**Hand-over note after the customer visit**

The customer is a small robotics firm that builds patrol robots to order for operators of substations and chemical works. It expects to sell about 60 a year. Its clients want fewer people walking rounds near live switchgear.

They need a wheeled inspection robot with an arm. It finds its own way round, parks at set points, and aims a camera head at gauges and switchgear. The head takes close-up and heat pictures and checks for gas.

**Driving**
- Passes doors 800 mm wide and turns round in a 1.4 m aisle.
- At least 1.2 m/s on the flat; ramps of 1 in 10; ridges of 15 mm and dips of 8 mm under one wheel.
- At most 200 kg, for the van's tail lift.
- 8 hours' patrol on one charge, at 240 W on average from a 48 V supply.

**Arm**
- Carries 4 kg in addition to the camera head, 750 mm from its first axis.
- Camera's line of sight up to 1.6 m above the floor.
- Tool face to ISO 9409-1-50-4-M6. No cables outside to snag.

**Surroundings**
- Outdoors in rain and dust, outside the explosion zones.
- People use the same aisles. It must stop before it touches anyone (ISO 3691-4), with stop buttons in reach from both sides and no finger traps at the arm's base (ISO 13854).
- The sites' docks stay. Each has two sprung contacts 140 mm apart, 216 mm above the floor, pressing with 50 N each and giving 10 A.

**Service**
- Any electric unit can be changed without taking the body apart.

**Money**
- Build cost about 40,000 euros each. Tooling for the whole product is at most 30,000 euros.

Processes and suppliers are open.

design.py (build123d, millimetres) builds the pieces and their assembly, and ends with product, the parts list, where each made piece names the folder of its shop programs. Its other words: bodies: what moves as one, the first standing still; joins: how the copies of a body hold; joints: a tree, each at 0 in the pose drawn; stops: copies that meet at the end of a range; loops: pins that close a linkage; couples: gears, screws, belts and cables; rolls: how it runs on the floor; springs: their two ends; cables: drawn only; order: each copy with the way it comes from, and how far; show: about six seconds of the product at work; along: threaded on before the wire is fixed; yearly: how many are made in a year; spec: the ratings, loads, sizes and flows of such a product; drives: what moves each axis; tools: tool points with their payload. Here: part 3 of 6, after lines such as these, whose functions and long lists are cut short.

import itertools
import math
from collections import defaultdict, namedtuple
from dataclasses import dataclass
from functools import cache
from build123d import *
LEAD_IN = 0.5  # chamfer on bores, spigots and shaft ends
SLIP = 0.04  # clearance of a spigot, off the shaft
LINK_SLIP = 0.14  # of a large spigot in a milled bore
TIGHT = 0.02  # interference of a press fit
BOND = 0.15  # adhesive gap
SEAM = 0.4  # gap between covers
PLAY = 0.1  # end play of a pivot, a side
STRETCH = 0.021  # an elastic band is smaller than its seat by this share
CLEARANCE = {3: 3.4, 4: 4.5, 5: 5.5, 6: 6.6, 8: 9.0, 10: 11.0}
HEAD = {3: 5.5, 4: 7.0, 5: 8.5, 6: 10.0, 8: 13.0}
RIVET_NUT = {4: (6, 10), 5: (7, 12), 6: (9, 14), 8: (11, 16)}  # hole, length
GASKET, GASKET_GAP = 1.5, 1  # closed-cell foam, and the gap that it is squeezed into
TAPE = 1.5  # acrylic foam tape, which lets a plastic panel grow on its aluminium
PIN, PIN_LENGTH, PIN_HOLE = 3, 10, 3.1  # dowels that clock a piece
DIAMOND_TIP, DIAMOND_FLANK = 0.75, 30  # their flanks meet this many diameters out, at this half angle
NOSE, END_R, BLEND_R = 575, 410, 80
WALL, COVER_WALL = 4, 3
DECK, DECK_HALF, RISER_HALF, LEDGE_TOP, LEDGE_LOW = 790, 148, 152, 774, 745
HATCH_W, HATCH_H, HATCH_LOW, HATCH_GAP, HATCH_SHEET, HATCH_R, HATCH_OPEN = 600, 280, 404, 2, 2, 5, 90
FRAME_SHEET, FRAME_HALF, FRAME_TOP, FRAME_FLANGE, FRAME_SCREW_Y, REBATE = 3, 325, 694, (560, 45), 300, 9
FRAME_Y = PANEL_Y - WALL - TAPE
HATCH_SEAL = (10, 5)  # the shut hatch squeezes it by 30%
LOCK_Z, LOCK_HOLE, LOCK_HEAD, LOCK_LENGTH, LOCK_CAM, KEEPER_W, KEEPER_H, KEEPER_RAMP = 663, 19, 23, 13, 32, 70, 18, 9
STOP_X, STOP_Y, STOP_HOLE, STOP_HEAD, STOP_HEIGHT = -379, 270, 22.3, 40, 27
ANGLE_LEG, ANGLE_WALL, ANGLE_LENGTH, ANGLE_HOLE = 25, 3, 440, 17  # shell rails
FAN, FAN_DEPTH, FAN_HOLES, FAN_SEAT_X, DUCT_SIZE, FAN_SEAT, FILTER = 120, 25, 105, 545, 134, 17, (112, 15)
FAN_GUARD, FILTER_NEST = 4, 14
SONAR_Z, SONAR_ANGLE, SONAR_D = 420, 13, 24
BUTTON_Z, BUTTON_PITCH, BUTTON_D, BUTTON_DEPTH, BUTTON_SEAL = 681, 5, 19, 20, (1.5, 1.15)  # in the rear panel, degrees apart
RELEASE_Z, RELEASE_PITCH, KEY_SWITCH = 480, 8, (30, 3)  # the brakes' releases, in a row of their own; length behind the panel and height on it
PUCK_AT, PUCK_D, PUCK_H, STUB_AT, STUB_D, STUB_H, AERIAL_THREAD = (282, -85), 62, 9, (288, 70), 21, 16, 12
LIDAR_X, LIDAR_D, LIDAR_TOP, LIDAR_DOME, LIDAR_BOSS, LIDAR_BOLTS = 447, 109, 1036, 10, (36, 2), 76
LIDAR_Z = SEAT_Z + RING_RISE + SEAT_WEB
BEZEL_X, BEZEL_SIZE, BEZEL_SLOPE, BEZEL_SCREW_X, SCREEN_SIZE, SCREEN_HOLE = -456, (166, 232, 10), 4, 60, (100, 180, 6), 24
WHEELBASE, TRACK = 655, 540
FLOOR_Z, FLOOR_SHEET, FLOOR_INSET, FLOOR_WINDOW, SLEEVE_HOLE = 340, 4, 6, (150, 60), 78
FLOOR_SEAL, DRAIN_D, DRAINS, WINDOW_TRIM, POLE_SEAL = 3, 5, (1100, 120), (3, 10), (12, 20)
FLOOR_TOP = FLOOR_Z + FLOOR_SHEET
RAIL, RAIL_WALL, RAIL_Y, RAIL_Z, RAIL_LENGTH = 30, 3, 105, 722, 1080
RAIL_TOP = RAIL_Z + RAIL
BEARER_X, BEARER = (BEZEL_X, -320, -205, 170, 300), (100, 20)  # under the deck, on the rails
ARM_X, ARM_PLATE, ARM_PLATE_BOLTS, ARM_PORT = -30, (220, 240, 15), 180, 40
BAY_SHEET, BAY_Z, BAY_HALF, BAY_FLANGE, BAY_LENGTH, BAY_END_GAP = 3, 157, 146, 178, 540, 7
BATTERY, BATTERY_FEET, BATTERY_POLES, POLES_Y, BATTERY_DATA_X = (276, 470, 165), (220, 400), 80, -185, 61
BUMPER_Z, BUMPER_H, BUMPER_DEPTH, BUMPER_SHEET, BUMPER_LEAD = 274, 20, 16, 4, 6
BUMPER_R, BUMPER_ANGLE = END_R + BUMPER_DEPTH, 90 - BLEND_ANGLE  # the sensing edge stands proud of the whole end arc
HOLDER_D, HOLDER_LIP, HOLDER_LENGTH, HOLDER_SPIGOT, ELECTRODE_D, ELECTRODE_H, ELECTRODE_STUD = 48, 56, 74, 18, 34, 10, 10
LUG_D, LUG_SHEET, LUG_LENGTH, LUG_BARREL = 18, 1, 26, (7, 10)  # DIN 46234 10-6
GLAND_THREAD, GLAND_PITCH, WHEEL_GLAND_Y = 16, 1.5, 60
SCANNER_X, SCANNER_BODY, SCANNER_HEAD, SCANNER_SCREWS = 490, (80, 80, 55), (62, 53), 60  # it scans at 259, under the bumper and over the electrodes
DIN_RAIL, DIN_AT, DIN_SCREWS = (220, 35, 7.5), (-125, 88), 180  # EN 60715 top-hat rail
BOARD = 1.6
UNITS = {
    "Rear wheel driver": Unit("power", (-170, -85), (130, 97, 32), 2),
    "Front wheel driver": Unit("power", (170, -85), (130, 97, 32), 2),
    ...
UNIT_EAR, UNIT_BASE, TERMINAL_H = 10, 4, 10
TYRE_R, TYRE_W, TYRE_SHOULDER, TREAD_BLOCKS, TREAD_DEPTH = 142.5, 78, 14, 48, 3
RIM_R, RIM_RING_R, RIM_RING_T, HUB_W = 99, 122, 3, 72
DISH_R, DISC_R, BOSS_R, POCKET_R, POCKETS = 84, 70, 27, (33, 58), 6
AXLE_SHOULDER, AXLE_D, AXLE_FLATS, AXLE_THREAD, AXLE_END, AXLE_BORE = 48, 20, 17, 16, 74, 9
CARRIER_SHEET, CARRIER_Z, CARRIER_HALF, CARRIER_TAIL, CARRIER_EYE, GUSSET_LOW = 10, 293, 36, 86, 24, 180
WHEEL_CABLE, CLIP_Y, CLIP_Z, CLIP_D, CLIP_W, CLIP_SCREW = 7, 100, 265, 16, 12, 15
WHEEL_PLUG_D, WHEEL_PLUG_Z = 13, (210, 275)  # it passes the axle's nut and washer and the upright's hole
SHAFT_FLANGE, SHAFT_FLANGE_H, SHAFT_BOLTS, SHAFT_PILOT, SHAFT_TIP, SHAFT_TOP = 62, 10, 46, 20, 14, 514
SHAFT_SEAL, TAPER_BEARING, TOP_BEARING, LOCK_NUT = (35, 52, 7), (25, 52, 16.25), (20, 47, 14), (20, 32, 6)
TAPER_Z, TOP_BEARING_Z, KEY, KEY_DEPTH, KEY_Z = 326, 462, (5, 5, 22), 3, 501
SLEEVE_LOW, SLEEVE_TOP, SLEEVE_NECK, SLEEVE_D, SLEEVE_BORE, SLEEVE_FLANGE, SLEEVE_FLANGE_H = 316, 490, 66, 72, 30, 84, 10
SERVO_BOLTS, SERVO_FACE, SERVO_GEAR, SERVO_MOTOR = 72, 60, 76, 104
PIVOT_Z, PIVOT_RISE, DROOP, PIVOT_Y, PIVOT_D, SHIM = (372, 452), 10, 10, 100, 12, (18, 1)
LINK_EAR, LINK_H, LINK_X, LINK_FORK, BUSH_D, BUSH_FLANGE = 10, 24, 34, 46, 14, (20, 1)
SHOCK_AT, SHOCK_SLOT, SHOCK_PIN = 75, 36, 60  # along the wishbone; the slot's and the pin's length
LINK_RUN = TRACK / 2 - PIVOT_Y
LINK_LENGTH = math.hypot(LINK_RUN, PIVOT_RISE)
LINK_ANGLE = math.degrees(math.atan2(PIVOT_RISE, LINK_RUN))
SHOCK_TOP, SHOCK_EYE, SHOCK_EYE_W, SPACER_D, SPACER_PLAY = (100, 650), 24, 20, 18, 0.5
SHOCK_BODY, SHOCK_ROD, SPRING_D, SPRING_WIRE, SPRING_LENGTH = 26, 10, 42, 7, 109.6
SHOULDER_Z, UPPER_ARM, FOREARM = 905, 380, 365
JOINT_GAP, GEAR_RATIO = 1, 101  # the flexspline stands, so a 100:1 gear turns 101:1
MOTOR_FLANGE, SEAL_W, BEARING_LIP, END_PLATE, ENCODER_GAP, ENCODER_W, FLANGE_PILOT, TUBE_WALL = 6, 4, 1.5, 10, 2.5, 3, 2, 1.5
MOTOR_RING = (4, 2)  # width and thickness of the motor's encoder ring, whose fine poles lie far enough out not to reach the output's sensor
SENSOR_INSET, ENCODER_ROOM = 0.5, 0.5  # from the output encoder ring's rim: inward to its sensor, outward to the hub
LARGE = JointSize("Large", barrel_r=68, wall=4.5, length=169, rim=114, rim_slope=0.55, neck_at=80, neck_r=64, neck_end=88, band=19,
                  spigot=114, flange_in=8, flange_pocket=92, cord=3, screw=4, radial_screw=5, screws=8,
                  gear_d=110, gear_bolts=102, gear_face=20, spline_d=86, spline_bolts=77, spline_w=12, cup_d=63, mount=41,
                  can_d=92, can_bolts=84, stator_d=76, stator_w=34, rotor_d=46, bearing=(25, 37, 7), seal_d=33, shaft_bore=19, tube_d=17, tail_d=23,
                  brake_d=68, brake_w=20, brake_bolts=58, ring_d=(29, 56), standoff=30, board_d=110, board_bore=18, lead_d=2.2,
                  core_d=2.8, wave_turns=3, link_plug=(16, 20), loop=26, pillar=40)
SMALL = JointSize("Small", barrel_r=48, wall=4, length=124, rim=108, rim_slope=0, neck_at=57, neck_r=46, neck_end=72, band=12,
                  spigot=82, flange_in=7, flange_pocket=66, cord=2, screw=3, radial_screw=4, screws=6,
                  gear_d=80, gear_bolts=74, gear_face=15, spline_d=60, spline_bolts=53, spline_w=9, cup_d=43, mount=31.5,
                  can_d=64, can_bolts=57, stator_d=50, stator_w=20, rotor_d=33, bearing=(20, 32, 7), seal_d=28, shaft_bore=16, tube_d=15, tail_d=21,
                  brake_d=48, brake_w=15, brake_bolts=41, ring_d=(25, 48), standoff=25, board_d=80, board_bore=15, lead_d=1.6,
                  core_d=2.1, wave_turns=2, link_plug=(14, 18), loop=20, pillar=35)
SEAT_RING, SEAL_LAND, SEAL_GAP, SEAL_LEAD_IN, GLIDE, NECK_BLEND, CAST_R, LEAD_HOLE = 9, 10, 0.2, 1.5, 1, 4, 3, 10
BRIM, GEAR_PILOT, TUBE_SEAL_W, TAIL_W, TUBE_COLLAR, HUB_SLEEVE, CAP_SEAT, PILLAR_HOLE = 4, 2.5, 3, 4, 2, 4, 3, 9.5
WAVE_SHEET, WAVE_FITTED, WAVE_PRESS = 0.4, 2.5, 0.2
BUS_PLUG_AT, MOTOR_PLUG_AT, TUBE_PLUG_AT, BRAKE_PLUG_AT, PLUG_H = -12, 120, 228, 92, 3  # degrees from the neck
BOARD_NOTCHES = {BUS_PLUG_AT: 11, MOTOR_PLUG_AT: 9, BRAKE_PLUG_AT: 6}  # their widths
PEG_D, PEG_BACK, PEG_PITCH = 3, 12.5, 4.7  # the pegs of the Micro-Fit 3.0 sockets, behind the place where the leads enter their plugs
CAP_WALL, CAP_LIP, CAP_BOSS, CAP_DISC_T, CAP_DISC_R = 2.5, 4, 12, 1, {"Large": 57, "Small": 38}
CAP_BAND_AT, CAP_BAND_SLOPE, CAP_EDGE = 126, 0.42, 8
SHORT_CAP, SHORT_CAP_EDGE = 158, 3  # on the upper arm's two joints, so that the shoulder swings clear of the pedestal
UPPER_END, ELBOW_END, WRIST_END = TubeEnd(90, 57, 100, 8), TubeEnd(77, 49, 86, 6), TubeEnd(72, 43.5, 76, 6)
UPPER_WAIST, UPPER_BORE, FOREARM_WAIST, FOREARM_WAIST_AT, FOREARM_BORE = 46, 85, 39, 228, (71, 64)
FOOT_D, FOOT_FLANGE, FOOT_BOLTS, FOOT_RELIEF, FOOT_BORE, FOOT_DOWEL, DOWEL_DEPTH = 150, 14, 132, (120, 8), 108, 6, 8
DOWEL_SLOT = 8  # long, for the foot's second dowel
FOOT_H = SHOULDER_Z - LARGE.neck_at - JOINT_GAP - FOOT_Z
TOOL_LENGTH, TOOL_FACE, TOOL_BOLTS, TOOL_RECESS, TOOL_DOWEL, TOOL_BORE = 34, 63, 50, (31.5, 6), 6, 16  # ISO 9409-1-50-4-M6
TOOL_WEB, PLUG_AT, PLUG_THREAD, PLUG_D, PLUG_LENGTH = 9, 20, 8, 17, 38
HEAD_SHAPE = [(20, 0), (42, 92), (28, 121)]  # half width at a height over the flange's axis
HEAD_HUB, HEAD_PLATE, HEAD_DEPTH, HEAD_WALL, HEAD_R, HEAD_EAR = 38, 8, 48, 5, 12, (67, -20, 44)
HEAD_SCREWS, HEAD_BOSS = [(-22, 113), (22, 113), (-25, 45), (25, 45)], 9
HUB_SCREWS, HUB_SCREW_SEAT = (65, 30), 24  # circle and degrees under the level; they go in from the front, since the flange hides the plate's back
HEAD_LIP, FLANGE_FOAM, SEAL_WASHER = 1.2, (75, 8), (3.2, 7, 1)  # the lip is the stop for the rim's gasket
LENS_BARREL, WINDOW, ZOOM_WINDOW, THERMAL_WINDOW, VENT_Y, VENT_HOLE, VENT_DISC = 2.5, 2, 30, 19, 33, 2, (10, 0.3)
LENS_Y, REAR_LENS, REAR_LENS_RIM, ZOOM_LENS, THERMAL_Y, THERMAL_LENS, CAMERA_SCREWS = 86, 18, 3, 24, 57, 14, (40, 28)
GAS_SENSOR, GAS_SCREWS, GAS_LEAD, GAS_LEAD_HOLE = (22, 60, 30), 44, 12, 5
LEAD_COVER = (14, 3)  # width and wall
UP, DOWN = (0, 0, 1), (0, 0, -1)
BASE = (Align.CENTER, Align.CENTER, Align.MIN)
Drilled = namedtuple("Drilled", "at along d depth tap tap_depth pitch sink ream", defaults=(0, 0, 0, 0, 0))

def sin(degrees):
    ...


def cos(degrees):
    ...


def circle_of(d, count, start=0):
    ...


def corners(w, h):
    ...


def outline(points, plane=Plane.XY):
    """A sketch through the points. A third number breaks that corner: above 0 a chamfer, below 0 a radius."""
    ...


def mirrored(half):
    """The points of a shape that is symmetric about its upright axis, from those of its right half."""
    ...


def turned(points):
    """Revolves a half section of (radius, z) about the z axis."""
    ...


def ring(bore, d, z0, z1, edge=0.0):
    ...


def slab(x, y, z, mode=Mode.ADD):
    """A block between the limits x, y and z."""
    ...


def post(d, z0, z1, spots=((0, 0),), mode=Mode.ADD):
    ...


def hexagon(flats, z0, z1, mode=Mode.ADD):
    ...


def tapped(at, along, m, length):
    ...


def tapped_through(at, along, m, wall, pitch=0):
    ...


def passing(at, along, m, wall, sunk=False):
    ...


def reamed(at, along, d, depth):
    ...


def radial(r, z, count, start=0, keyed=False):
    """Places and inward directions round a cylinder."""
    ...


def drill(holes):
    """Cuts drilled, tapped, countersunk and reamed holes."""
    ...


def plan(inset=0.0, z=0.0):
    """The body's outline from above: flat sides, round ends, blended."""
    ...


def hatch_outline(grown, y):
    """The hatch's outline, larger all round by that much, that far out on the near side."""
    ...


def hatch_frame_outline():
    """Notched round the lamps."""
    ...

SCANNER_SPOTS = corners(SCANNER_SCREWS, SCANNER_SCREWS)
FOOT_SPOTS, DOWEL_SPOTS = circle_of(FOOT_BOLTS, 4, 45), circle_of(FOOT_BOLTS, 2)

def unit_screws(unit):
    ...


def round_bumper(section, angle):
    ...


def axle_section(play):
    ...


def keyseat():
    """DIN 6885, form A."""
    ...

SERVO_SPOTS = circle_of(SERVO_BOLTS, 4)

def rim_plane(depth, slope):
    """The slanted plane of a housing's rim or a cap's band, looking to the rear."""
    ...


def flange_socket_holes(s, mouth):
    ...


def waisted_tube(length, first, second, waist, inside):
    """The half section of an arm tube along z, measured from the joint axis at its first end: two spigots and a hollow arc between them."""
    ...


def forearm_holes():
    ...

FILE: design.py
@cache
def make_forearm():
    wide, narrow = (d / 2 for d in FOREARM_BORE)
    inside = [(narrow, 0), (narrow, FOREARM_WAIST_AT), (wide, FOREARM_WAIST_AT - 10), (wide, 0)]
    with BuildPart() as tube:
        revolve(waisted_tube(FOREARM, ELBOW_END, WRIST_END, (FOREARM_WAIST, FOREARM_WAIST_AT), inside), Axis.Z)
        drill(forearm_holes())
    return tube.part


def arm_foot_holes():
    return [*flange_socket_holes(LARGE, FOOT_H), *(tapped_through((x, y, 0), UP, 8, FOOT_FLANGE) for x, y in FOOT_SPOTS),
            reamed((*DOWEL_SPOTS[0], 0), UP, FOOT_DOWEL, DOWEL_DEPTH + 1)]


def dowel_slot():
    """It points at the first dowel, which places the foot; the second only keeps it from turning."""
    with BuildSketch() as slot:
        with Locations(DOWEL_SPOTS[1]):
            SlotOverall(DOWEL_SLOT, FOOT_DOWEL + SLIP)
    return slot.sketch


@cache
def make_arm_foot():
    s, relief, stop = LARGE, FOOT_FLANGE + FOOT_RELIEF[1], FOOT_H - LARGE.band + JOINT_GAP
    with BuildPart() as foot:
        turned([(ARM_PORT / 2, 0, LEAD_IN), (FOOT_D / 2, 0, LEAD_IN), (FOOT_D / 2, FOOT_FLANGE, LEAD_IN), (FOOT_RELIEF[0] / 2, FOOT_FLANGE), (FOOT_RELIEF[0] / 2, relief), (s.band_r, relief),
                (s.band_r, FOOT_H, LEAD_IN), (s.spigot / 2, FOOT_H, LEAD_IN), (s.spigot / 2, stop), (FOOT_BORE / 2, stop), (FOOT_BORE / 2, 6), (ARM_PORT / 2, 6, LEAD_IN)])
        drill(arm_foot_holes())
        extrude(dowel_slot(), DOWEL_DEPTH + 1, dir=UP, mode=Mode.SUBTRACT)
    return foot.part


def output_flange_holes(s):
    rim = (s.spigot - s.flange_pocket) / 2
    return [*(passing((x, y, 0), DOWN, s.screw, s.spline_face) for x, y in s.spline_spots), reamed((*s.pin_spot, 0), DOWN, PIN, s.spline_face + 2),
            *(tapped_through(at, along, s.radial_screw, rim) for at, along in radial(s.spigot / 2, JOINT_GAP + s.band / 2, s.screws, keyed=True))]


def o_ring_groove(s):
    """Radius of its floor, middle and half width. The cord stands still, squeezed by a sixth, and presses the glide ring onto the housing."""
    return s.spigot / 2 + SEAL_GAP - GLIDE - 0.85 * s.cord, -s.flange_in / 2, 0.65 * s.cord


@cache
def make_output_flange(s):
    r, (floor, middle, half), bore = (s.spigot - LINK_SLIP) / 2, o_ring_groove(s), s.tube_d / 2
    with BuildPart() as flange:
        turned([(bore, -s.spline_face, LEAD_IN), (s.spline_d / 2, -s.spline_face), (s.spline_d / 2, -s.flange_in, LEAD_IN), (r, -s.flange_in, LEAD_IN),
                (r, middle - half), (floor, middle - half), (floor, middle + half), (r, middle + half), (r, s.band, LEAD_IN),
                (s.flange_pocket / 2, s.band, LEAD_IN), (s.flange_pocket / 2, 0), (bore, 0, LEAD_IN)])
        drill(output_flange_holes(s))
    return flange.part


def motor_housing_holes(s):
    return [*(passing((x, y, -s.mount), DOWN, s.screw, MOTOR_FLANGE) for x, y in circle_of(s.gear_bolts, s.screws, 180 / s.screws)),
            *(tapped((x, y, -s.can_end), UP, 3, 8) for x, y in s.plate_spots)]


@cache
def make_motor_housing(s):
    """The spigot on its front centres the gear on the rotor's bearings."""
    (_, seat, width), can, lip = s.bearing, (s.can_d - LINK_SLIP) / 2, s.bearing[1] / 2 - 3
    wall, pilot, front = s.front_bearing + width, (s.spline_d - SLIP) / 2, GEAR_PILOT - s.mount
    with BuildPart() as housing:
        turned([(s.seal_d / 2, front, LEAD_IN), (pilot, front, LEAD_IN), (pilot, -s.mount), (s.gear_d / 2, -s.mount, LEAD_IN), (s.gear_d / 2, -s.seat, LEAD_IN),
                (can, -s.seat), (can, -s.can_end, LEAD_IN), (s.stator_d / 2, -s.can_end, LEAD_IN), (s.stator_d / 2, -s.stator), (s.stator_d / 2 - 2, -s.stator), (s.stator_d / 2 - 2, -wall),
                (seat / 2, -wall, LEAD_IN), (seat / 2, -s.front_bearing), (lip, -s.front_bearing), (lip, -s.mount - SEAL_W), (s.seal_d / 2, -s.mount - SEAL_W)])
        drill(motor_housing_holes(s))
    return housing.part


def end_plate_holes(s):
    """The motor's leads come out over the winding head, inside the can's diameter, so that they pass the housing's seat ring with it."""
    wall = END_PLATE + BEARING_LIP
    return [*(passing((x, y, -s.brake), UP, 3, END_PLATE) for x, y in s.plate_spots), *(tapped_through((x, y, -s.brake), UP, 3, wall) for x, y in s.brake_spots),
            *(tapped_through((x, y, -s.brake), UP, m, END_PLATE) for m, spots in ((3, s.post_spots), (4, s.pillar_spots)) for x, y in spots),
            *(Drilled((x, y, -s.brake), UP, LEAD_HOLE, wall + 1, sink=LEAD_HOLE + 1) for x, y in circle_of(s.stator_d - 2, 1, MOTOR_PLUG_AT))]


@cache
def make_end_plate(s):
    (_, seat, width), spigot, lip = s.bearing, (s.stator_d - SLIP) / 2, s.bearing[1] / 2 - 3
    with BuildPart() as plate:
        turned([(seat / 2, -s.rear_bearing, LEAD_IN), (spigot, -s.rear_bearing, LEAD_IN), (spigot, -s.can_end), (s.can_d / 2 - BOND, -s.can_end, LEAD_IN), (s.can_d / 2 - BOND, -s.brake, LEAD_IN),
                (lip, -s.brake, LEAD_IN), (lip, -s.rear_bearing - width - WAVE_FITTED), (seat / 2, -s.rear_bearing - width - WAVE_FITTED)])
        drill(end_plate_holes(s))
    return plate.part


def shaft_steps(s):
    """Radii of the rotor shaft: its ends, the bearing seats, the rotor's seat and its shoulder; and the depths of its front end, the cam's shoulder and its rear end."""
    seat = s.bearing[0] / 2
    return (seat - 0.5, seat + TIGHT / 4, seat + 1.5, seat + 3), (s.spline_face + TUBE_SEAL_W + 2, s.spline_face + s.spline_w + 8, s.rings - ENCODER_W - TAIL_W - 2)


@cache
def make_rotor_shaft(s, stock=0.0):
    """Stock is left on the bearing seats, which are ground; the seal runs on the front one."""
    ((end, seat, rotor, collar), (front, cam, rear)), bore, inner = shaft_steps(s), s.shaft_bore / 2, s.front_bearing + s.bearing[2]
    seat += stock
    with BuildPart() as shaft:
        turned([(bore, -front, LEAD_IN), (end, -front, LEAD_IN), (end, -cam), (seat, -cam, 0.3), (seat, -inner), (rotor, -inner), (rotor, -inner - 2), (collar, -inner - 2), (collar, -s.stator - 3),
                (rotor, -s.stator - 3), (rotor, -s.rear_bearing, 0.3), (seat, -s.rear_bearing), (seat, -s.brake - 1, 0.3), (end, -s.brake - 1), (end, -rear, LEAD_IN), (bore, -rear, LEAD_IN)])
    return shaft.part

@cache
def make_cable_tube(s):
    """Bonded into the output flange, sealed in the wave generator and borne in the encoder hub. It shields the cores from the rotor and carries the output encoder ring."""
    r, bore = (s.tube_d - SLIP) / 2, s.tube_d / 2 - TUBE_WALL
    with BuildPart() as tube:
        turned([(bore, TUBE_COLLAR, LEAD_IN), (r + 2, TUBE_COLLAR, LEAD_IN), (r + 2, 0), (r, 0), (r, -s.rings, LEAD_IN), (bore, -s.rings, LEAD_IN)])
    return tube.part


@cache
def make_encoder_hub(s):
    """Bonded on the rotor shaft's end. It carries the motor's encoder ring, over the heads of the brake's screws, and the cable tube's tail bearing."""
    (end, *_), (_, _, rear) = shaft_steps(s)
    bore, seat, room, ring_seat, shoulder = end + SLIP / 2, (s.tail_d + TIGHT) / 2, s.ring_d[0] / 2 + ENCODER_ROOM, (s.hub_seat - SLIP) / 2, ENCODER_W - s.rings
    lip, boss, rim = min(seat, end) - 0.7, room + 3.5, MOTOR_RING[1] - s.rings
    with BuildPart() as hub:
        turned([(bore, HUB_SLEEVE - rear, 0.3), (end + 2.5, HUB_SLEEVE - rear, 0.3), (end + 2.5, shoulder + 3), (boss, shoulder + 3, 0.3), (boss, shoulder), (ring_seat + 1, shoulder), (ring_seat + 1, rim),
                (ring_seat, rim), (ring_seat, -s.rings, 0.3), (room, -s.rings), (room, shoulder + 1), (seat, shoulder + 1, 0.3), (seat, -rear - 1), (lip, -rear - 1), (lip, -rear), (bore, -rear)])
    return hub.part


def on_board(spots):
    """The board lies face to the rear, so its y is the joint's -y."""
    return [(x, -y) for x, y in spots]


@cache
def make_driver_board(s):
    """All its plugs are on top, under the cap; the leads come up through the notches, and the cap's pillars pass it without touching."""
    with BuildPart() as board:
        ring(s.board_bore, s.board_d, 0, BOARD)
        post(3.2, 0, BOARD, on_board(s.post_spots), Mode.SUBTRACT)
        post(PILLAR_HOLE, 0, BOARD, on_board(s.pillar_spots), Mode.SUBTRACT)
        for angle, width in BOARD_NOTCHES.items():
            post(width, 0, BOARD, on_board(circle_of(s.board_d, 1, angle)), Mode.SUBTRACT)
        for angle, aside in [(BUS_PLUG_AT, -PEG_PITCH / 2), (BUS_PLUG_AT, PEG_PITCH / 2), *([(MOTOR_PLUG_AT, 0)] if s is SMALL else [])]:
            post(PEG_D, 0, BOARD, on_board([tuple(Vector(s.plug_r - PEG_BACK, aside).rotate(Axis.Z, angle))[:2]]), Mode.SUBTRACT)
    return board.part


@cache
def make_cap(s, short=False):
    r, top, edge, disc, spots = s.barrel_r, -SHORT_CAP if short else -s.length, SHORT_CAP_EDGE if short else CAP_EDGE, CAP_DISC_R[s.name] + 1, s.pillar_spots
    inner, roof, foot = r - CAP_WALL, top + CAP_DISC_T + CAP_WALL, -s.cap_foot
    with BuildPart() as cap:
        if s is LARGE:
            turned([(0, top + CAP_DISC_T), (disc, top + CAP_DISC_T), (disc, top), (r, top, -edge), (r, 0), (inner, 0), (inner, roof, CAP_WALL - edge), (0, roof)])
            split(bisect_by=rim_plane(CAP_BAND_AT, CAP_BAND_SLOPE))
        else:
            lip = r - s.wall - SEAM
            turned([(0, top + CAP_DISC_T), (disc, top + CAP_DISC_T), (disc, top), (r - 6, top, -2), (r, top + 9, -6), (r, -s.rim - GASKET_GAP), (lip, -s.rim - GASKET_GAP), (lip, CAP_LIP - s.rim, LEAD_IN),
                    (lip - 2, CAP_LIP - s.rim), (lip - 2, top + 8), (disc - 1, roof), (0, roof)])
        post(CAP_BOSS, roof - 1, foot, spots)  # the screws lie under the cover disc
        post(HEAD[4] + 1, top, foot - CAP_SEAT, spots, Mode.SUBTRACT)
        post(CLEARANCE[4], top, foot, spots, Mode.SUBTRACT)
    return cap.part


@cache
def make_cap_band():
    """The wedge-shaped band between a large housing and its cap, with a lip into the housing."""
    s = LARGE
    with BuildPart() as lips:
        ring(2 * (s.barrel_r - s.wall - 3), 2 * (s.barrel_r - s.wall - SEAM), -s.length, 0)
        split(bisect_by=rim_plane(s.rim - CAP_LIP, s.rim_slope))
        split(bisect_by=rim_plane(s.rim + 3, s.rim_slope), keep=Keep.BOTTOM)
    with BuildPart() as band:
        ring(2 * (s.barrel_r - s.wall - 2), 2 * s.barrel_r - 1, -s.length, 0)
        split(bisect_by=rim_plane(s.rim, s.rim_slope).offset(GASKET_GAP))
        split(bisect_by=rim_plane(CAP_BAND_AT - BOND / 2, CAP_BAND_SLOPE), keep=Keep.BOTTOM)
        add(lips.part)
    return band.part


@cache
def make_cap_gasket(s):
    """Lies on the housing's rim."""
    stretch = math.hypot(1, s.rim_slope)
    with BuildPart() as gasket:
        with BuildSketch():
            for r, mode in ((s.barrel_r - 0.6, Mode.ADD), (s.barrel_r - s.wall, Mode.SUBTRACT)):
                if s.rim_slope:
                    Ellipse(r * stretch, r, mode=mode)
                else:
                    Circle(r, mode=mode)
        extrude(amount=GASKET)
    return gasket.part


@cache
def make_cover_disc(s):
    with BuildPart() as disc:
        post(2 * CAP_DISC_R[s.name], 0, CAP_DISC_T)
    return disc.part


def band_wall(seat, r):
    return round(r - seat + min(STRETCH * seat, 0.6 * (r - seat)), 1)


@cache
def make_band(seat, r, width):
    """An elastic band over a row of radial screws."""
    with BuildPart() as band:
        ring(2 * (r - band_wall(seat, r)), 2 * r, 0, width - BOND)
    return band.part


TOOL_SPOTS = circle_of(TOOL_BOLTS, 4, 45)
TOOL_PLUG = radial(SMALL.band_r, TOOL_LENGTH - JOINT_GAP - PLUG_AT, 1, 180)[0]


def tool_flange_holes():
    wall = SMALL.band_r - SMALL.flange_pocket / 2
    return [*flange_socket_holes(SMALL, TOOL_LENGTH - JOINT_GAP), *(tapped_through((x, y, 0), UP, 6, TOOL_WEB) for x, y in TOOL_SPOTS),
            reamed((0, TOOL_BOLTS / 2, 0), UP, TOOL_DOWEL, TOOL_WEB + 2), tapped_through(*TOOL_PLUG, PLUG_THREAD, wall, 1.0)]


@cache
def make_tool_flange():
    """ISO 9409-1-50-4-M6; its face is z = 0 and looks along -z."""
    s, mouth, (recess, deep) = SMALL, TOOL_LENGTH - JOINT_GAP, TOOL_RECESS
    stop = mouth - s.band + JOINT_GAP
    with BuildPart() as flange:
        turned([(recess / 2, 0, LEAD_IN), (TOOL_FACE / 2, 0, LEAD_IN), (TOOL_FACE / 2, deep), (s.band_r, deep, 1), (s.band_r, mouth, LEAD_IN), (s.spigot / 2, mouth, LEAD_IN), (s.spigot / 2, stop),
                (s.flange_pocket / 2, stop), (s.flange_pocket / 2, TOOL_WEB), (TOOL_BORE / 2, TOOL_WEB, LEAD_IN), (TOOL_BORE / 2, deep), (recess / 2, deep)])
        drill(tool_flange_holes())
    return flange.part


def head_outline(inset=0.0, ear=False, z=0.0):
    """The camera head from the front: a hub round the tool flange, and a shield above it."""
    root, *upper = HEAD_SHAPE
    with BuildSketch(Plane.XY.offset(z)) as sketch:
        add(outline(mirrored([root, *((x, y, -HEAD_R) for x, y in upper)])))
        Circle(HEAD_HUB)
        if ear:
            add(outline([(-HEAD_EAR[0], HEAD_EAR[1], -4), (0, HEAD_EAR[1]), (0, HEAD_EAR[2]), (-HEAD_EAR[0], HEAD_EAR[2], -4)]))
        fillet([v for v in sketch.vertices() if abs(v.X) < HEAD_HUB - 1 and HEAD_EAR[1] - 1 < v.Y < HEAD_EAR[2] + 1], 9)
        if inset:
            offset(amount=-inset)
    return sketch.sketch


GAS_AT = (GAS_SENSOR[0] / 2 - HEAD_EAR[0], (HEAD_EAR[1] + HEAD_EAR[2]) / 2)
GAS_SPOTS = [(GAS_AT[0], GAS_AT[1] + side * GAS_SCREWS / 2) for side in (-1, 1)]
HUB_SPOTS = mirrored(circle_of(HUB_SCREWS[0], 1, -HUB_SCREWS[1]))
LENSES = [(ZOOM_LENS, ZOOM_WINDOW, LENS_Y), (THERMAL_LENS, THERMAL_WINDOW, THERMAL_Y)]
CAMERA_SPOTS = [(side * span / 2, y) for span, y in zip(CAMERA_SCREWS, (LENS_Y, THERMAL_Y)) for side in (-1, 1)]


def camera_plate_holes():
    return [tapped_through((x, y, HEAD_PLATE), DOWN, 3, HEAD_PLATE) for x, y in HUB_SPOTS]


@cache
def make_camera_plate():
    with BuildPart() as plate:
        extrude(head_outline(ear=True), HEAD_PLATE, dir=UP)
        post(TOOL_RECESS[0] - SLIP, 1 - TOOL_RECESS[1], 0)
        for d, spots in ((TOOL_BORE, [(0, 0)]), (REAR_LENS, [(0, LENS_Y)]), (TOOL_DOWEL, [(0, TOOL_BOLTS / 2)]), (CLEARANCE[6], TOOL_SPOTS), (CLEARANCE[3], HEAD_SCREWS + GAS_SPOTS)):
            post(d, -HEAD_PLATE, HEAD_PLATE, spots, Mode.SUBTRACT)
        with Locations((0, LENS_Y)):
            Cone(REAR_LENS / 2 + REAR_LENS_RIM, REAR_LENS / 2, REAR_LENS_RIM, align=BASE, mode=Mode.SUBTRACT)
        drill(camera_plate_holes())
    return plate.part


def camera_pocket():
    with BuildSketch() as pocket:
        add(head_outline(HEAD_WALL))
        with Locations(*HEAD_SCREWS, *HUB_SPOTS):
            Circle(HEAD_BOSS / 2, mode=Mode.SUBTRACT)
        offset(amount=-6.5)
        offset(amount=6.5)
    return pocket.sketch


def camera_housing_holes():
    return [*(tapped((x, y, GASKET_GAP), UP, 3, 9) for x, y in HEAD_SCREWS), Drilled((-HEAD_HUB, 0, GAS_LEAD), (1, 0, 0), GAS_LEAD_HOLE, HEAD_WALL + 1)]


@cache
def make_camera_housing():
    with BuildPart() as housing:
        extrude(head_outline(), HEAD_DEPTH, dir=UP)
        extrude(camera_pocket(), HEAD_DEPTH - HEAD_WALL, dir=UP, mode=Mode.SUBTRACT)
        extrude(head_outline(HEAD_LIP), GASKET_GAP, dir=UP, mode=Mode.SUBTRACT)
        for lens, window, y in LENSES:
            post(lens + BOND, 0, HEAD_DEPTH, [(0, y)], Mode.SUBTRACT)
            post(window + 2 * BOND, HEAD_DEPTH - WINDOW - BOND, HEAD_DEPTH, [(0, y)], Mode.SUBTRACT)
        post(VENT_HOLE, 0, HEAD_DEPTH, [(0, VENT_Y)], Mode.SUBTRACT)
        post(CLEARANCE[3], 0, HEAD_DEPTH, CAMERA_SPOTS + HUB_SPOTS, Mode.SUBTRACT)
        post(HEAD[3] + 0.5, HUB_SCREW_SEAT, HEAD_DEPTH, HUB_SPOTS, Mode.SUBTRACT)
        drill(camera_housing_holes())
    return housing.part


@cache
def make_lead_cover():
    """Bonded to the camera housing, it encloses the gas sensor's lead as far as the sensor. It is open toward the plate, so that the housing goes on over the lead."""
    (width, wall), near, far = LEAD_COVER, GAS_SENSOR[0] - HEAD_EAR[0] + SEAM, 2 - HEAD_HUB
    half, top = width / 2, GAS_LEAD + width / 2
    with BuildPart() as cover:
        slab((near, far), (-half, half), (SEAM, top))
        slab((near - 1, far + 1), (wall - half, half - wall), (0, top - wall), Mode.SUBTRACT)
        post(2 * (HEAD_HUB + BOND), 0, HEAD_DEPTH, mode=Mode.SUBTRACT)
    return cover.part


@cache
def make_camera_gasket():
    """Lies inside the housing's lip and runs round each screw."""
    with BuildPart() as gasket:
        extrude(head_outline(HEAD_LIP + BOND), GASKET, dir=UP)
        extrude(camera_pocket(), GASKET, dir=UP, mode=Mode.SUBTRACT)
        post(CLEARANCE[3], 0, GASKET, HEAD_SCREWS + HUB_SPOTS, Mode.SUBTRACT)
    return gasket.part


@cache
def make_flange_gasket():
    """Round the tool flange's pilot, squeezed by a quarter."""
    with BuildPart() as gasket:
        ring(TOOL_FACE + SEAM, FLANGE_FOAM[0], 0, FLANGE_FOAM[1])
    return gasket.part


# ================================================================ bought parts
def socket(m, top, depth):
    hexagon({3: 2.5, 4: 3, 5: 4, 6: 5, 8: 6, 10: 6}[m], top - depth, top, Mode.SUBTRACT)


@cache
def make_cap_screw(m, length):
    with BuildPart() as screw:
        turned([(0, -length), (m / 2, -length, 0.1 * m), (m / 2, 0), (HEAD[m] / 2, 0), (HEAD[m] / 2, m, 0.1 * m), (0, m)])
        socket(m, m, 0.55 * m)
    return screw.part


@cache
def make_sunk_screw(m, length):
    with BuildPart() as screw:
        turned([(0, -length), (m / 2, -length, 0.1 * m), (m / 2, -0.62 * m), (1.12 * m, 0), (0, 0)])
        socket(m - 1, 0, 0.44 * m)
    return screw.part


@cache
def make_tapping_screw(d, length):
    with BuildPart() as screw:
        turned([(0, -length), (0.1 * d, -length), (d / 2, 0.8 * d - length), (d / 2, 0), (0.95 * d, 0), (0.95 * d, 0.83 * d, 0.3 * d), (0, 0.83 * d)])
    return screw.part


@cache
def make_set_screw(m, length):
    with BuildPart() as screw:
        turned([(0, -length), (m / 2, -length, 0.12 * m), (m / 2, 0), (0, 0)])
        hexagon(m / 2, -0.78 * m, 0, Mode.SUBTRACT)
    return screw.part


@cache
def make_shoulder_screw(m, thread, d, shoulder, head, height):
    """The end of the shoulder is z = 0."""
    with BuildPart() as screw:
        turned([(0, -thread), (m / 2, -thread, 0.1 * m), (m / 2, 0), ((d - SLIP) / 2, 0), ((d - SLIP) / 2, shoulder), (head / 2, shoulder), (head / 2, shoulder + height, 0.5), (0, shoulder + height)])
        socket(m, shoulder + height, 0.55 * height)
    return screw.part


@cache
def make_nut(m, flats, height):
    with BuildPart() as nut:
        hexagon(flats, 0, height)
        post(m, 0, height, mode=Mode.SUBTRACT)
    return nut.part


@cache
def make_ring(bore, d, height, edge=0.0):
    """A washer, seal, ring or pin."""
    with BuildPart() as part:
        ring(bore, d, min(height, 0), max(height, 0), edge)
    return part.part


@cache
def make_diamond_pin(head, d, length, edge):
    """Its shank is bonded into a reamed hole. Its head bears on two lands along y, so that it clocks a piece which a spigot centres."""
    (across, neck), tip = head, DIAMOND_TIP * d
    waist = tip * sin(DIAMOND_FLANK) / cos(DIAMOND_FLANK)
    with BuildPart() as pin:
        turned([(0, 0), (across / 2, 0, edge), (across / 2, neck), (0, neck)])
        extrude(outline([(waist, 0), (0, tip), (-waist, 0), (0, -tip)]), neck, dir=UP, mode=Mode.INTERSECT)
        turned([(0, neck), (d / 2, neck), (d / 2, length, edge), (0, length)])
    return pin.part


@cache
def make_bearing_ring(bearing, outer):
    # the balls, cage and seals are drawn as a ridge in the outer ring
    bore, d, width = bearing
    race, ball, seat = bore / 2 + 0.16 * (d - bore) + outer * PLAY / 2, (d - bore) / 12, d / 2 if outer else bore / 2
    with BuildPart() as part:
        turned([(seat, 0, 0.3), (race, 0), (race, width / 2 - ball), (race - ball, width / 2), (race, width / 2 + ball), (race, width), (seat, width, 0.3)])
    return part.part


@cache
def make_taper_ring(cone):
    # the rollers and their cage are drawn as part of the cone
    bore, d, width = TAPER_BEARING
    with BuildPart() as part:
        if cone:
            turned([(bore / 2, 0, 1), (22, 0), (22, 3), (19, width - 1.25), (bore / 2, width - 1.25, 0.5)])
        else:
            turned([(22 + PLAY / 2, 3.25), (d / 2, 3.25, 0.5), (d / 2, width, 1), (18.8, width)])
    return part.part


@cache
def make_standoff(m, length, stud):
    """Male and female; z = 0 is the shoulder of its stud."""
    with BuildPart() as standoff:
        hexagon({3: 5.5, 4: 7}[m], 0, length)
        post(m, -stud, 0)
        post(m, length - min(length - 2, 3 * m), length, mode=Mode.SUBTRACT)
    return standoff.part


@cache
def make_rivet_nut(m):
    # drawn before it is set, without the bulge behind the wall and with thread all along
    hole, length = RIVET_NUT[m]
    with BuildPart() as nut:
        turned([(m / 2, 0), (hole / 2 + TIGHT, 0), (hole / 2 + TIGHT, -RAIL_WALL), (hole / 2 - PLAY, -RAIL_WALL - 1), (hole / 2 - PLAY, -length, LEAD_IN), (m / 2, -length)])
    return nut.part


@cache
def make_grommet(bore, hole, wall, lip):
    """Its lip lies under z = 0."""
    r = hole / 2 * (1 + STRETCH)
    with BuildPart() as grommet:
        turned([(bore / 2, -lip), (r + lip, -lip), (r + lip, 0), (r, 0), (r, wall - LEAD_IN, 0.3), (bore / 2, wall - LEAD_IN)])
    return grommet.part


@cache
def make_gland():
    with BuildPart() as gland:
        turned([(4.5, -8), (GLAND_THREAD / 2, -8), (GLAND_THREAD / 2, 0), (7.6, 0), (7.6, 5.5), (10.6, 5.5), (10.6, 25, -5), (4.5, 25)])
        hexagon(19, 0, 3.5)
        post(9, -8, 25, mode=Mode.SUBTRACT)
    return gland.part


@cache
def make_cable_clip():
    """About the wheel connector's socket, which hangs along z; the tab lies on the gusset."""
    face = CLIP_D / 2 + PLAY
    with BuildPart() as clip:
        post(CLIP_D, -CLIP_W / 2, CLIP_W / 2)
        slab((CARRIER_SHEET / 2, face), (0, CLIP_SCREW + 6), (-CLIP_W / 2, CLIP_W / 2))
        post(WHEEL_PLUG_D, -CLIP_W / 2, CLIP_W / 2, mode=Mode.SUBTRACT)
        drill([passing((face, CLIP_SCREW, 0), (-1, 0, 0), 5, face - CARRIER_SHEET / 2)])
    return clip.part


@cache
def make_cable_lug():
    """Its palm lies on z = 0, and its barrel points along +x."""
    d, length = LUG_BARREL
    with BuildPart() as lug:
        ring(ELECTRODE_STUD + 0.5, LUG_D, 0, LUG_SHEET)
        slab((LUG_D / 2 - 2, LUG_LENGTH - length + 1), (-d / 2, d / 2), (0, LUG_SHEET))
        with Locations(Location((LUG_LENGTH - length, 0, d / 2), (0, 90, 0))):
            Cylinder(d / 2, length, align=BASE)
    return lug.part


@cache
def make_bush():
    """Flanged; the flange stands on z = 0."""
    (flange, thick), bore = BUSH_FLANGE, PIVOT_D / 2 + TIGHT / 2
    with BuildPart() as bush:
        turned([(bore, -LINK_EAR), ((BUSH_D + 2 * TIGHT) / 2, -LINK_EAR, 0.3), ((BUSH_D + 2 * TIGHT) / 2, 0), (flange / 2, 0), (flange / 2, thick), (bore, thick, 0.3)])
    return bush.part


@cache
def make_key():
    with BuildPart() as key:
        extrude(keyseat(), KEY[1])
    return key.part


@cache
def make_lock_nut():
    bore, d, height = LOCK_NUT
    with BuildPart() as nut:
        turned([(bore / 2, 0), (d / 2, 0, 2), (d / 2, height), (bore / 2, height)])
        with PolarLocations(d / 2, 4):
            Box(4, 4, height, align=BASE, mode=Mode.SUBTRACT)
    return nut.part


SERVO_TOP = SLEEVE_TOP + 8 + SERVO_GEAR + SERVO_MOTOR
SERVO_HUB, SERVO_SAFETY_X = (SLEEVE_TOP + 1, SHAFT_TOP + 12), 18


@cache
def make_servo_case():
    flange, gear, half = SLEEVE_TOP + 8, SLEEVE_TOP + 8 + SERVO_GEAR, SERVO_FACE / 2
    with BuildPart() as case:
        turned([(0, SLEEVE_TOP - 3), ((TOP_BEARING[1] - SLIP) / 2, SLEEVE_TOP - 3, LEAD_IN), ((TOP_BEARING[1] - SLIP) / 2, SLEEVE_TOP), (SLEEVE_FLANGE / 2, SLEEVE_TOP, LEAD_IN),
                (SLEEVE_FLANGE / 2, flange, LEAD_IN), (half - 1, flange), (half - 1, gear), (0, gear)])
        extrude(outline([(half, -half, 6), (half, half, 6), (-half, half, 6), (-half, -half, 6)], Plane.XY.offset(gear - 16)), SERVO_MOTOR + 16, dir=UP)
        post(16, SERVO_TOP, SERVO_TOP + 10)  # socket for supply and CAN
        post(10, SERVO_TOP, SERVO_TOP + 10, [(SERVO_SAFETY_X, 0)])  # socket for torque off and the angle
        post(26 + PLAY, SLEEVE_TOP - 3, SERVO_HUB[1] + PLAY, mode=Mode.SUBTRACT)
        post(36 + PLAY, SERVO_HUB[1] - 8 - PLAY, SERVO_HUB[1] + PLAY, mode=Mode.SUBTRACT)
        post(CLEARANCE[5], SLEEVE_TOP, flange, SERVO_SPOTS, Mode.SUBTRACT)
    return case.part


@cache
def make_servo_output():
    low, high = SERVO_HUB
    with BuildPart() as output:
        turned([(SHAFT_TIP / 2, low, LEAD_IN), (13, low), (13, high - 8), (18, high - 8), (18, high), (0, high), (0, SHAFT_TOP + 2), (SHAFT_TIP / 2, SHAFT_TOP + 2)])
        slab((0, SHAFT_TIP / 2 + 2.3), (-KEY[0] / 2 - TIGHT, KEY[0] / 2 + TIGHT), (low, SHAFT_TOP + 2), Mode.SUBTRACT)
    return output.part


@cache
def make_hub_stator():
    """Axle, stator, brake and encoder; +z is outboard."""
    shoulder, flats = -AXLE_SHOULDER, -AXLE_SHOULDER - CARRIER_SHEET + 1
    with BuildPart() as stator:
        turned([(AXLE_BORE / 2, -AXLE_END), (AXLE_THREAD / 2, -AXLE_END, 1), (AXLE_THREAD / 2, shoulder), (14, shoulder), (14, PLAY - 24), (20, PLAY - 24), (20, -20), (RIM_R - 11, -20),
                (RIM_R - 11, 20), (20, 20), (20, 24 - PLAY), (0, 24 - PLAY), (0, -20), (AXLE_BORE / 2, -20)])
        extrude(Pos(0, 0, flats) * axle_section(0), shoulder - flats, dir=UP)
        post(AXLE_BORE, -AXLE_END, -20, mode=Mode.SUBTRACT)
    return stator.part


@cache
def make_hub_shell():
    half, (near, far) = HUB_W / 2, POCKET_R
    with BuildPart() as shell:
        turned([(14 + PLAY / 2, -half), (RIM_R, -half, 1), (RIM_R, half, 1), (DISH_R, half, -2), (DISH_R - 8, half - 8, -2), (DISC_R + 2, half - 8), (DISC_R, half - 3, -2),
                (BOSS_R, half - 3), (BOSS_R - 1, half + 1, -2), (0, half + 1), (0, 24), (RIM_R - 10, 24), (RIM_R - 10, -24), (14 + PLAY / 2, -24)])
        pocket = outline([*mirrored([(-21, far - 3, -7), (-7, near, -5)]), (0, far + 2, -40)], Plane.XY.offset(half - 5))
        for k in range(POCKETS):
            extrude(Rot(0, 0, 360 * k / POCKETS) * pocket, 2, dir=UP, mode=Mode.SUBTRACT)
    return shell.part


@cache
def make_tyre():
    half, seat = TYRE_W / 2, TYRE_W / 2 - RIM_RING_T
    grooves = [(r, z + dz) for z in (-10, 10) for r, dz in ((TYRE_R, -1.5), (TYRE_R - TREAD_DEPTH, -1.5), (TYRE_R - TREAD_DEPTH, 1.5), (TYRE_R, 1.5))]
    with BuildPart() as tyre:
        turned([(RIM_R, 6 - seat), (RIM_R + 3, 6 - seat), (RIM_R + 3, -seat), (RIM_RING_R, -seat), (RIM_RING_R, -half), (TYRE_R, -half, -TYRE_SHOULDER), *grooves,
                (TYRE_R, half, -TYRE_SHOULDER), (RIM_RING_R, half), (RIM_RING_R, seat), (RIM_R + 3, seat), (RIM_R + 3, seat - 6), (RIM_R, seat - 6)])
        with Locations((0, 0, -half), (0, 0, half)), PolarLocations(TYRE_R, TREAD_BLOCKS):
            Box(4 * TREAD_DEPTH, TREAD_DEPTH, 2 * (TYRE_SHOULDER + 6), mode=Mode.SUBTRACT)
    return tyre.part


@cache
def make_rim_ring():
    half, seat = TYRE_W / 2, TYRE_W / 2 - RIM_RING_T
    with BuildPart() as rim:
        turned([(RIM_R, seat - 6), (RIM_R + 3, seat - 6), (RIM_R + 3, seat), (RIM_RING_R, seat), (RIM_RING_R, half, 0.5), (RIM_R, half, 1)])
    return rim.part


def shock_eyes(turn=0.0):
    """The lower and the upper eye, from the steering axis, with the wishbones turned up by that angle from ride height."""
    angle, reach = turn - LINK_ANGLE, LINK_LENGTH - SHOCK_AT
    return Vector(0, reach * cos(angle) - LINK_RUN, PIVOT_Z[1] + PIVOT_RISE + reach * sin(angle)), Vector(0, SHOCK_TOP[0] - TRACK / 2, SHOCK_TOP[1])


def shock_length(turn=0.0):
    low, high = shock_eyes(turn)
    return (high - low).length


SWING = (LINK_ANGLE - math.degrees(math.asin((PIVOT_RISE + DROOP) / LINK_LENGTH)), 2 * LINK_ANGLE)
SHOCK_STROKE, SPRING_SEAT, PISTON = [shock_length() - shock_length(turn) for turn in SWING], 36.4, (100, 108)


def shock_eye(z):
    with Locations(Location((0, 0, z), (0, 90, 0))):
        Cylinder(SHOCK_EYE / 2, SHOCK_EYE_W)
        Cylinder(PIVOT_D / 2 + TIGHT / 2, SHOCK_EYE_W, mode=Mode.SUBTRACT)


@cache
def make_shock_rod():
    # the spring's adjusting nut and the eyes' bushes are drawn as part of rod and body
    seat, rod = SPRING_D / 2 + 1, SHOCK_ROD / 2
    with BuildPart() as part:
        turned([(0, 8), (7, 8), (7, SPRING_SEAT - 10), (seat, SPRING_SEAT - 4), (seat, SPRING_SEAT), (rod, SPRING_SEAT), (rod, PISTON[0]), (10, PISTON[0]), (10, PISTON[1]), (0, PISTON[1])])
        shock_eye(0)
    return part.part


@cache
def make_shock_body():
    seat, r, rod, top, length = SPRING_D / 2 + 1, SHOCK_BODY / 2, (SHOCK_ROD + PLAY) / 2, SPRING_SEAT + SPRING_LENGTH, shock_length()
    low, high = (face + travel for face, travel in zip(PISTON, SHOCK_STROKE))
    with BuildPart() as part:
        turned([(rod, PISTON[0] - 22), (r, PISTON[0] - 22, 1), (r, top), (seat, top), (seat, top + 6, 1), (r, top + 6), (r, length - 24), (7, length - 16), (7, length - 8), (0, length - 8),
                (0, high), (10 + PLAY / 2, high), (10 + PLAY / 2, low), (rod, low)])
        shock_eye(length)
    return part.part


@cache
def make_battery():
    length, width, height = BATTERY
    with BuildPart() as battery:
        with BuildSketch():
            RectangleRounded(length, width, 10)
        extrude(amount=height)
        chamfer(battery.edges().group_by(Axis.Z)[0], 4)
        post(22, height, height + 10, [(x, POLES_Y) for x in (-BATTERY_POLES / 2, 0, BATTERY_POLES / 2)])  # poles and charging socket
        post(12, height, height + 10, [(BATTERY_DATA_X, POLES_Y)])  # CAN socket
        post(6, 0, 10, corners(*BATTERY_FEET), Mode.SUBTRACT)
    return battery.part


def round_window(inner, outer, z0, z1):
    """A strip round the floor's window, between two distances from its edge."""
    with BuildSketch(Plane((0, POLES_Y, z0))) as strip:
        for grown, how in ((outer, Mode.ADD), (inner, Mode.SUBTRACT)):
            RectangleRounded(*(size + 2 * grown for size in FLOOR_WINDOW), 20 + grown, mode=how)
    extrude(strip.sketch, z1 - z0)


@cache
def make_pole_seal():
    (width, height), top = POLE_SEAL, BAY_Z + BAY_SHEET + BATTERY[2]
    with BuildPart() as seal:
        round_window(3, 3 + width, top, top + height)
    return seal.part


@cache
def make_window_trim():
    """An upstand that keeps water on the floor from the battery's poles."""
    wall, height = WINDOW_TRIM
    with BuildPart() as trim:
        round_window(-wall, wall, FLOOR_TOP, FLOOR_TOP + height)
        round_window(-wall, -PLAY, FLOOR_Z, FLOOR_TOP)
    return trim.part


@cache
def make_floor_seal():
    with BuildPart() as seal:
        extrude(plan(FLOOR_INSET - FLOOR_SEAL, FLOOR_Z), FLOOR_SHEET, dir=UP)
        extrude(plan(FLOOR_INSET, FLOOR_Z), FLOOR_SHEET, dir=UP, mode=Mode.SUBTRACT)
    return seal.part


@cache
def make_bumper_edge():
    top, r = BUMPER_Z + BUMPER_H, BUMPER_H / 2 - 1
    with BuildPart() as edge:
        add(round_bumper([(END_R, BUMPER_Z), (BUMPER_R, BUMPER_Z, -r), (BUMPER_R, top, -r), (END_R, top)], BUMPER_ANGLE))
    return edge.part


@cache
def make_scanner():
    """It hangs from z = 0; its lead leaves through its base, into a gland of the floor."""
    (length, width, height), (d, reach) = SCANNER_BODY, SCANNER_HEAD
    with BuildPart() as scanner:
        with BuildSketch():
            RectangleRounded(length, width, 8)
        extrude(amount=-height)
        turned([(0, -height), (d / 2 - 6, -height), (d / 2, -height - reach, -3), (0, -height - reach)])
        post(GLAND_THREAD + 4, -6, 0, mode=Mode.SUBTRACT)
        post(5, -10, 0, SCANNER_SPOTS, Mode.SUBTRACT)
    return scanner.part


@cache
def make_unit(name):
    """A boxed drive, converter or computer: base with ears, finned case, and a row of sockets along the edge next to the tray's cable port."""
    unit = UNITS[name]
    (width, height, depth), side = unit.size, -math.copysign(1, unit.at[1])
    with BuildPart() as box:
        Box(width + 2 * UNIT_EAR, height, UNIT_BASE, align=BASE)
        Box(width, height, depth, align=BASE)
        with Locations((0, -side * 11, depth)), GridLocations(12, 0, int(width // 12) - 1, 1):
            Box(6, height - 22, 8, mode=Mode.SUBTRACT)
        slab((6 - width / 2, width / 2 - 6), (side * (height / 2 - 16), side * (height / 2 - 2)), (depth, depth + TERMINAL_H))
        post(CLEARANCE[4], 0, UNIT_BASE, unit_screws(unit), Mode.SUBTRACT)
    return box.part


@cache
def make_din_rail():
    length, width, height = DIN_RAIL
    with BuildPart() as rail:
        extrude(outline(mirrored([(13.5, 0), (13.5, height - 1), (width / 2, height - 1), (width / 2, height), (12.5, height), (12.5, 1)]), Plane.YZ), length / 2, both=True)
        post(CLEARANCE[4], 0, 1, [(-DIN_SCREWS / 2, 0), (DIN_SCREWS / 2, 0)], Mode.SUBTRACT)
    return rail.part


DIN_UNITS = {"Safety relay": (-76, (67, 99, 100)), "Terminal blocks": (0, (84, 54, 46)), "Breaker": (66, (36, 82, 72))}  # place along the rail, size


@cache
def make_din_unit(name):
    (width, height, depth), (_, rail, top) = DIN_UNITS[name][1], DIN_RAIL
    with BuildPart() as unit:
        extrude(outline(mirrored([(rail / 2, top), (rail / 2, top - 1), (rail / 2 - 0.6, top - 1), (rail / 2 + 0.5, top - 4), (height / 2, top - 4), (height / 2, depth - 16), (height / 2 - 16, depth - 16),
                                  (height / 2 - 16, depth)]), Plane.YZ), width / 2, both=True)
    return unit.part


@cache
def make_stop_body():
    with BuildPart() as body:
        turned([(0, -42), (11, -42), (11, 0), (19, 0), (19, 4), (14, 13), (7 + PLAY, 13), (7 + PLAY, 4), (0, 4)])
    return body.part


@cache
def make_stop_head():
    with BuildPart() as head:
        turned([(0, 4), (7, 4), (7, 15), (STOP_HEAD / 2, 15, -3), (STOP_HEAD / 2, STOP_HEIGHT - 2, -5), (0, STOP_HEIGHT)])
    return head.part


@cache
def make_lidar_body():
    r, top, (boss, rise) = LIDAR_D / 2, LIDAR_TOP - LIDAR_Z, LIDAR_BOSS
    with BuildPart() as body:
        turned([(0, 0), (r, 0, LEAD_IN), (r, 7), (r - 8, 7), (r - 8, top - LIDAR_DOME), (r, top - LIDAR_DOME), (r, top - LIDAR_DOME + 3, -2), (r / 2, top, -40),
                (boss / 2, top), (boss / 2 - rise, top + rise), (0, top + rise)])
        post(4, 0, 7, circle_of(LIDAR_BOLTS, 4), Mode.SUBTRACT)
    return body.part


@cache
def make_aerial(d, height, edge):
    with BuildPart() as aerial:
        turned([(0, -14), (AERIAL_THREAD / 2, -14), (AERIAL_THREAD / 2, 0), (d / 2, 0), (d / 2, height - edge), (d / 4, height, -edge), (0, height)])
    return aerial.part


@cache
def make_deck_bearer(length):
    with BuildPart() as bearer:
        Box(length, BEARER[1], DECK - COVER_WALL - RAIL_TOP, align=BASE)
    return bearer.part


@cache
def make_screen():
    with BuildPart() as screen:
        Box(*SCREEN_SIZE, align=BASE)
    return screen.part

@cache
def make_sonar():
    with BuildPart() as sonar:
        turned([(0, -24), (SONAR_D / 2 - BOND, -24, 1), (SONAR_D / 2 - BOND, 0), (SONAR_D / 2 + 2, 0), (SONAR_D / 2 + 2, 1.5, 1), (0, 1.5)])
    return sonar.part


@cache
def make_fan():
    with BuildPart() as fan:
        with BuildSketch():
            RectangleRounded(FAN, FAN, 6)
            Circle(FAN / 2 - 2, mode=Mode.SUBTRACT)
            Circle(21)
            with Locations(*corners(FAN_HOLES, FAN_HOLES)):
                Circle(4.3 / 2, mode=Mode.SUBTRACT)
        extrude(amount=FAN_DEPTH)
        with PolarLocations(FAN / 3 - 1, 4):  # struts
            Box(FAN / 3, 4, 3, align=BASE)
        with Locations((0, 0, FAN_DEPTH / 2 + 1)), PolarLocations(35, 7, 20):  # blades
            Box(38, 24, 1.5, rotation=(35, 0, 0))
    return fan.part


@cache
def make_fan_guard():
    """Its grid stands off the rotor."""
    with BuildPart() as guard:
        with BuildSketch():
            RectangleRounded(FAN, FAN, 6)
            Circle(FAN / 2 - 3, mode=Mode.SUBTRACT)
            with Locations(*corners(FAN_HOLES, FAN_HOLES)):
                Circle(4.3 / 2, mode=Mode.SUBTRACT)
        extrude(amount=FAN_GUARD)
        for d in range(20, FAN - 10, 20):
            ring(d - 4, d, FAN_GUARD / 2, FAN_GUARD)
        with Locations((0, 0, FAN_GUARD / 2)), PolarLocations(FAN / 4 + 3.5, 4, 45):
            Box(FAN / 2 - 10, 3, FAN_GUARD / 2, align=BASE)
    return guard.part


@cache
def make_button():
    with BuildPart() as button:
        turned([(0, -BUTTON_DEPTH), (BUTTON_D / 2, -BUTTON_DEPTH, 1), (BUTTON_D / 2, 0), (BUTTON_D / 2 + 1.5, 0), (BUTTON_D / 2 + 1.5, 1.5, 1), (0, 1.5)])
    return button.part


@cache
def make_key_switch():
    depth, height = KEY_SWITCH
    with BuildPart() as switch:
        turned([(0, -depth), (BUTTON_D / 2, -depth, 1), (BUTTON_D / 2, 0), (BUTTON_D / 2 + 1.5, 0), (BUTTON_D / 2 + 1.5, height, 1), (0, height)])
        slab((-0.6, 0.6), (-3.5, 3.5), (-height, height), Mode.SUBTRACT)
    return switch.part


@cache
def make_hatch_seal():
    width, height = HATCH_SEAL
    with BuildPart() as seal:
        extrude(hatch_outline(width - REBATE, FRAME_Y), height)
        extrude(hatch_outline(-REBATE, FRAME_Y), height, mode=Mode.SUBTRACT)
    return seal.part


@cache
def make_frame_tape():
    # laid in butted strips, drawn in one piece
    with BuildPart() as tape:
        extrude(hatch_frame_outline(), TAPE, dir=(0, -1, 0))
        extrude(hatch_outline(HATCH_GAP, FRAME_Y), TAPE, mode=Mode.SUBTRACT)
    return tape.part


@cache
def make_rail_tape():
    with BuildPart() as tape:
        slab((-ANGLE_LENGTH / 2, ANGLE_LENGTH / 2), (-TAPE, 0), (0, ANGLE_LEG))
    return tape.part


@cache
def make_lock_barrel():
    """z = 0 is the face of the hatch."""
    with BuildPart() as barrel:
        turned([(6.05, PLAY - LOCK_LENGTH), (LOCK_HOLE / 2, PLAY - LOCK_LENGTH), (LOCK_HOLE / 2, 0), (LOCK_HEAD / 2, 0), (LOCK_HEAD / 2, 3, 1), (7.6, 3), (7.6, 1), (6.05, 1)])
    return barrel.part


@cache
def make_lock_plug():
    with BuildPart() as plug:
        turned([(0, -LOCK_LENGTH), (6, -LOCK_LENGTH), (6, 1 + PLAY), (7.5, 1 + PLAY), (7.5, 3), (0, 3)])
        slab((-4, 4), (-4, 4), (-LOCK_LENGTH - 2.9, -LOCK_LENGTH))
        slab((-0.6, 0.6), (-3.5, 3.5), (-3, 3), Mode.SUBTRACT)
        post(4, -LOCK_LENGTH - 3, -LOCK_LENGTH + 8, mode=Mode.SUBTRACT)
    return plug.part


@cache
def make_lock_cam():
    with BuildPart() as cam:
        extrude(outline(mirrored([(8, -8, -7), (8, LOCK_CAM, -4)]), Plane.XY.offset(-LOCK_LENGTH - 3)), 3, dir=UP)
        slab((-4, 4), (-4, 4), (-LOCK_LENGTH - 3, -LOCK_LENGTH), Mode.SUBTRACT)
    return cam.part


# ---------------------------------------------------------------- in the arm's joints
CUP_WALL, ROLLER = 0.8, 3


def roller_track(s, play):
    middle = -(s.gear_face + s.mount - BRIM) / 2
    return [(s.spline_d / 2 + play, middle - ROLLER), (s.spline_d / 2 + ROLLER + play, middle), (s.spline_d / 2 + play, middle + ROLLER)]


@cache
def make_circular_spline(s):
    with BuildPart() as spline:
        ring(s.cup_d + PLAY, s.spline_d - SLIP, -s.spline_face - s.spline_w, -s.spline_face, 0.3)
        post(s.screw, -s.spline_face - s.spline_w, 0, s.spline_spots, Mode.SUBTRACT)
        post(PIN + TIGHT, -s.spline_face - s.spline_w, 0, [s.pin_spot], Mode.SUBTRACT)
    return spline.part


@cache
def make_roller_inner_ring(s):
    low, high = BRIM + 1 - s.mount, -s.spline_face - s.spline_w
    with BuildPart() as inner:
        turned([(s.cup_d / 2 + 1.5, low), (s.spline_d / 2, low), *roller_track(s, 0), (s.spline_d / 2, high), (s.cup_d / 2 + 1.5, high)])
    return inner.part


@cache
def make_roller_outer_ring(s):
    low, high, bore = BRIM - s.mount, -s.gear_face, s.spline_d / 2 + PLAY / 2
    with BuildPart() as outer:
        turned([(s.gear_d / 2, high, LEAD_IN), (s.gear_d / 2, low), (bore, low), *roller_track(s, PLAY / 2), (bore, high)])
        post(CLEARANCE[s.screw], low, high, circle_of(s.gear_bolts, s.screws, 180 / s.screws), Mode.SUBTRACT)
    return outer.part


@cache
def make_flexspline(s):
    r, mouth, front = s.cup_d / 2, -s.spline_face - 1, BRIM - s.mount
    with BuildPart() as flexspline:
        turned([(r - CUP_WALL, front - CUP_WALL), (s.spline_d / 2, front - CUP_WALL), (s.spline_d / 2, -s.mount, 0.3), (s.gear_d / 2, -s.mount), (s.gear_d / 2, front),
                (r, front), (r, mouth), (r - CUP_WALL, mouth)])
        post(CLEARANCE[s.screw], -s.mount, 0, circle_of(s.gear_bolts, s.screws, 180 / s.screws), Mode.SUBTRACT)
    return flexspline.part


@cache
def make_wave_generator(s):
    (end, *_), (front, cam, _) = shaft_steps(s)
    r, bore, back = s.cup_d / 2 - CUP_WALL - PLAY / 2, end + SLIP / 2, -s.spline_face - s.spline_w
    with BuildPart() as generator:
        turned([(s.tail_d / 2, -front), (s.tail_d / 2, -s.spline_face - 1, LEAD_IN), (r, -s.spline_face - 1, 0.3), (r, back, 0.3), (end + 4, back), (end + 4, -cam), (bore, -cam, 0.2), (bore, -front)])
    return generator.part


@cache
def make_stator(s):
    r, bore, back = (s.stator_d - SLIP) / 2, s.rotor_d / 2 + 0.5, -s.stator - s.stator_w
    with BuildPart() as stator:
        turned([(bore + 1, -s.stator, 1), (r, -s.stator, LEAD_IN), (r, back + 3), (r - 2, back + 3), (r - 2, back, 1), (bore + 1, back, 1), (bore + 1, back + 3), (bore, back + 3), (bore, -s.stator - 3), (bore + 1, -s.stator - 3)])
    return stator.part


@cache
def make_rotor(s):
    with BuildPart() as rotor:
        ring(2 * shaft_steps(s)[0][2] + SLIP, s.rotor_d, 3 - s.stator - s.stator_w, -s.stator - 3, 0.3)
    return rotor.part


@cache
def make_brake_body(s):
    bore, slot, back = shaft_steps(s)[0][0] + 4.5, s.brake_bolts / 2 - 2.5, -s.brake - s.brake_w
    with BuildPart() as body:
        turned([(bore, -s.brake), (s.brake_d / 2, -s.brake), (s.brake_d / 2, back, LEAD_IN), (bore, back), (bore, -s.brake - 6 - BOND), (slot, -s.brake - 6 - BOND), (slot, -s.brake - 3 + BOND), (bore, -s.brake - 3 + BOND)])
        post(CLEARANCE[3], back, 0, s.brake_spots, Mode.SUBTRACT)
    return body.part
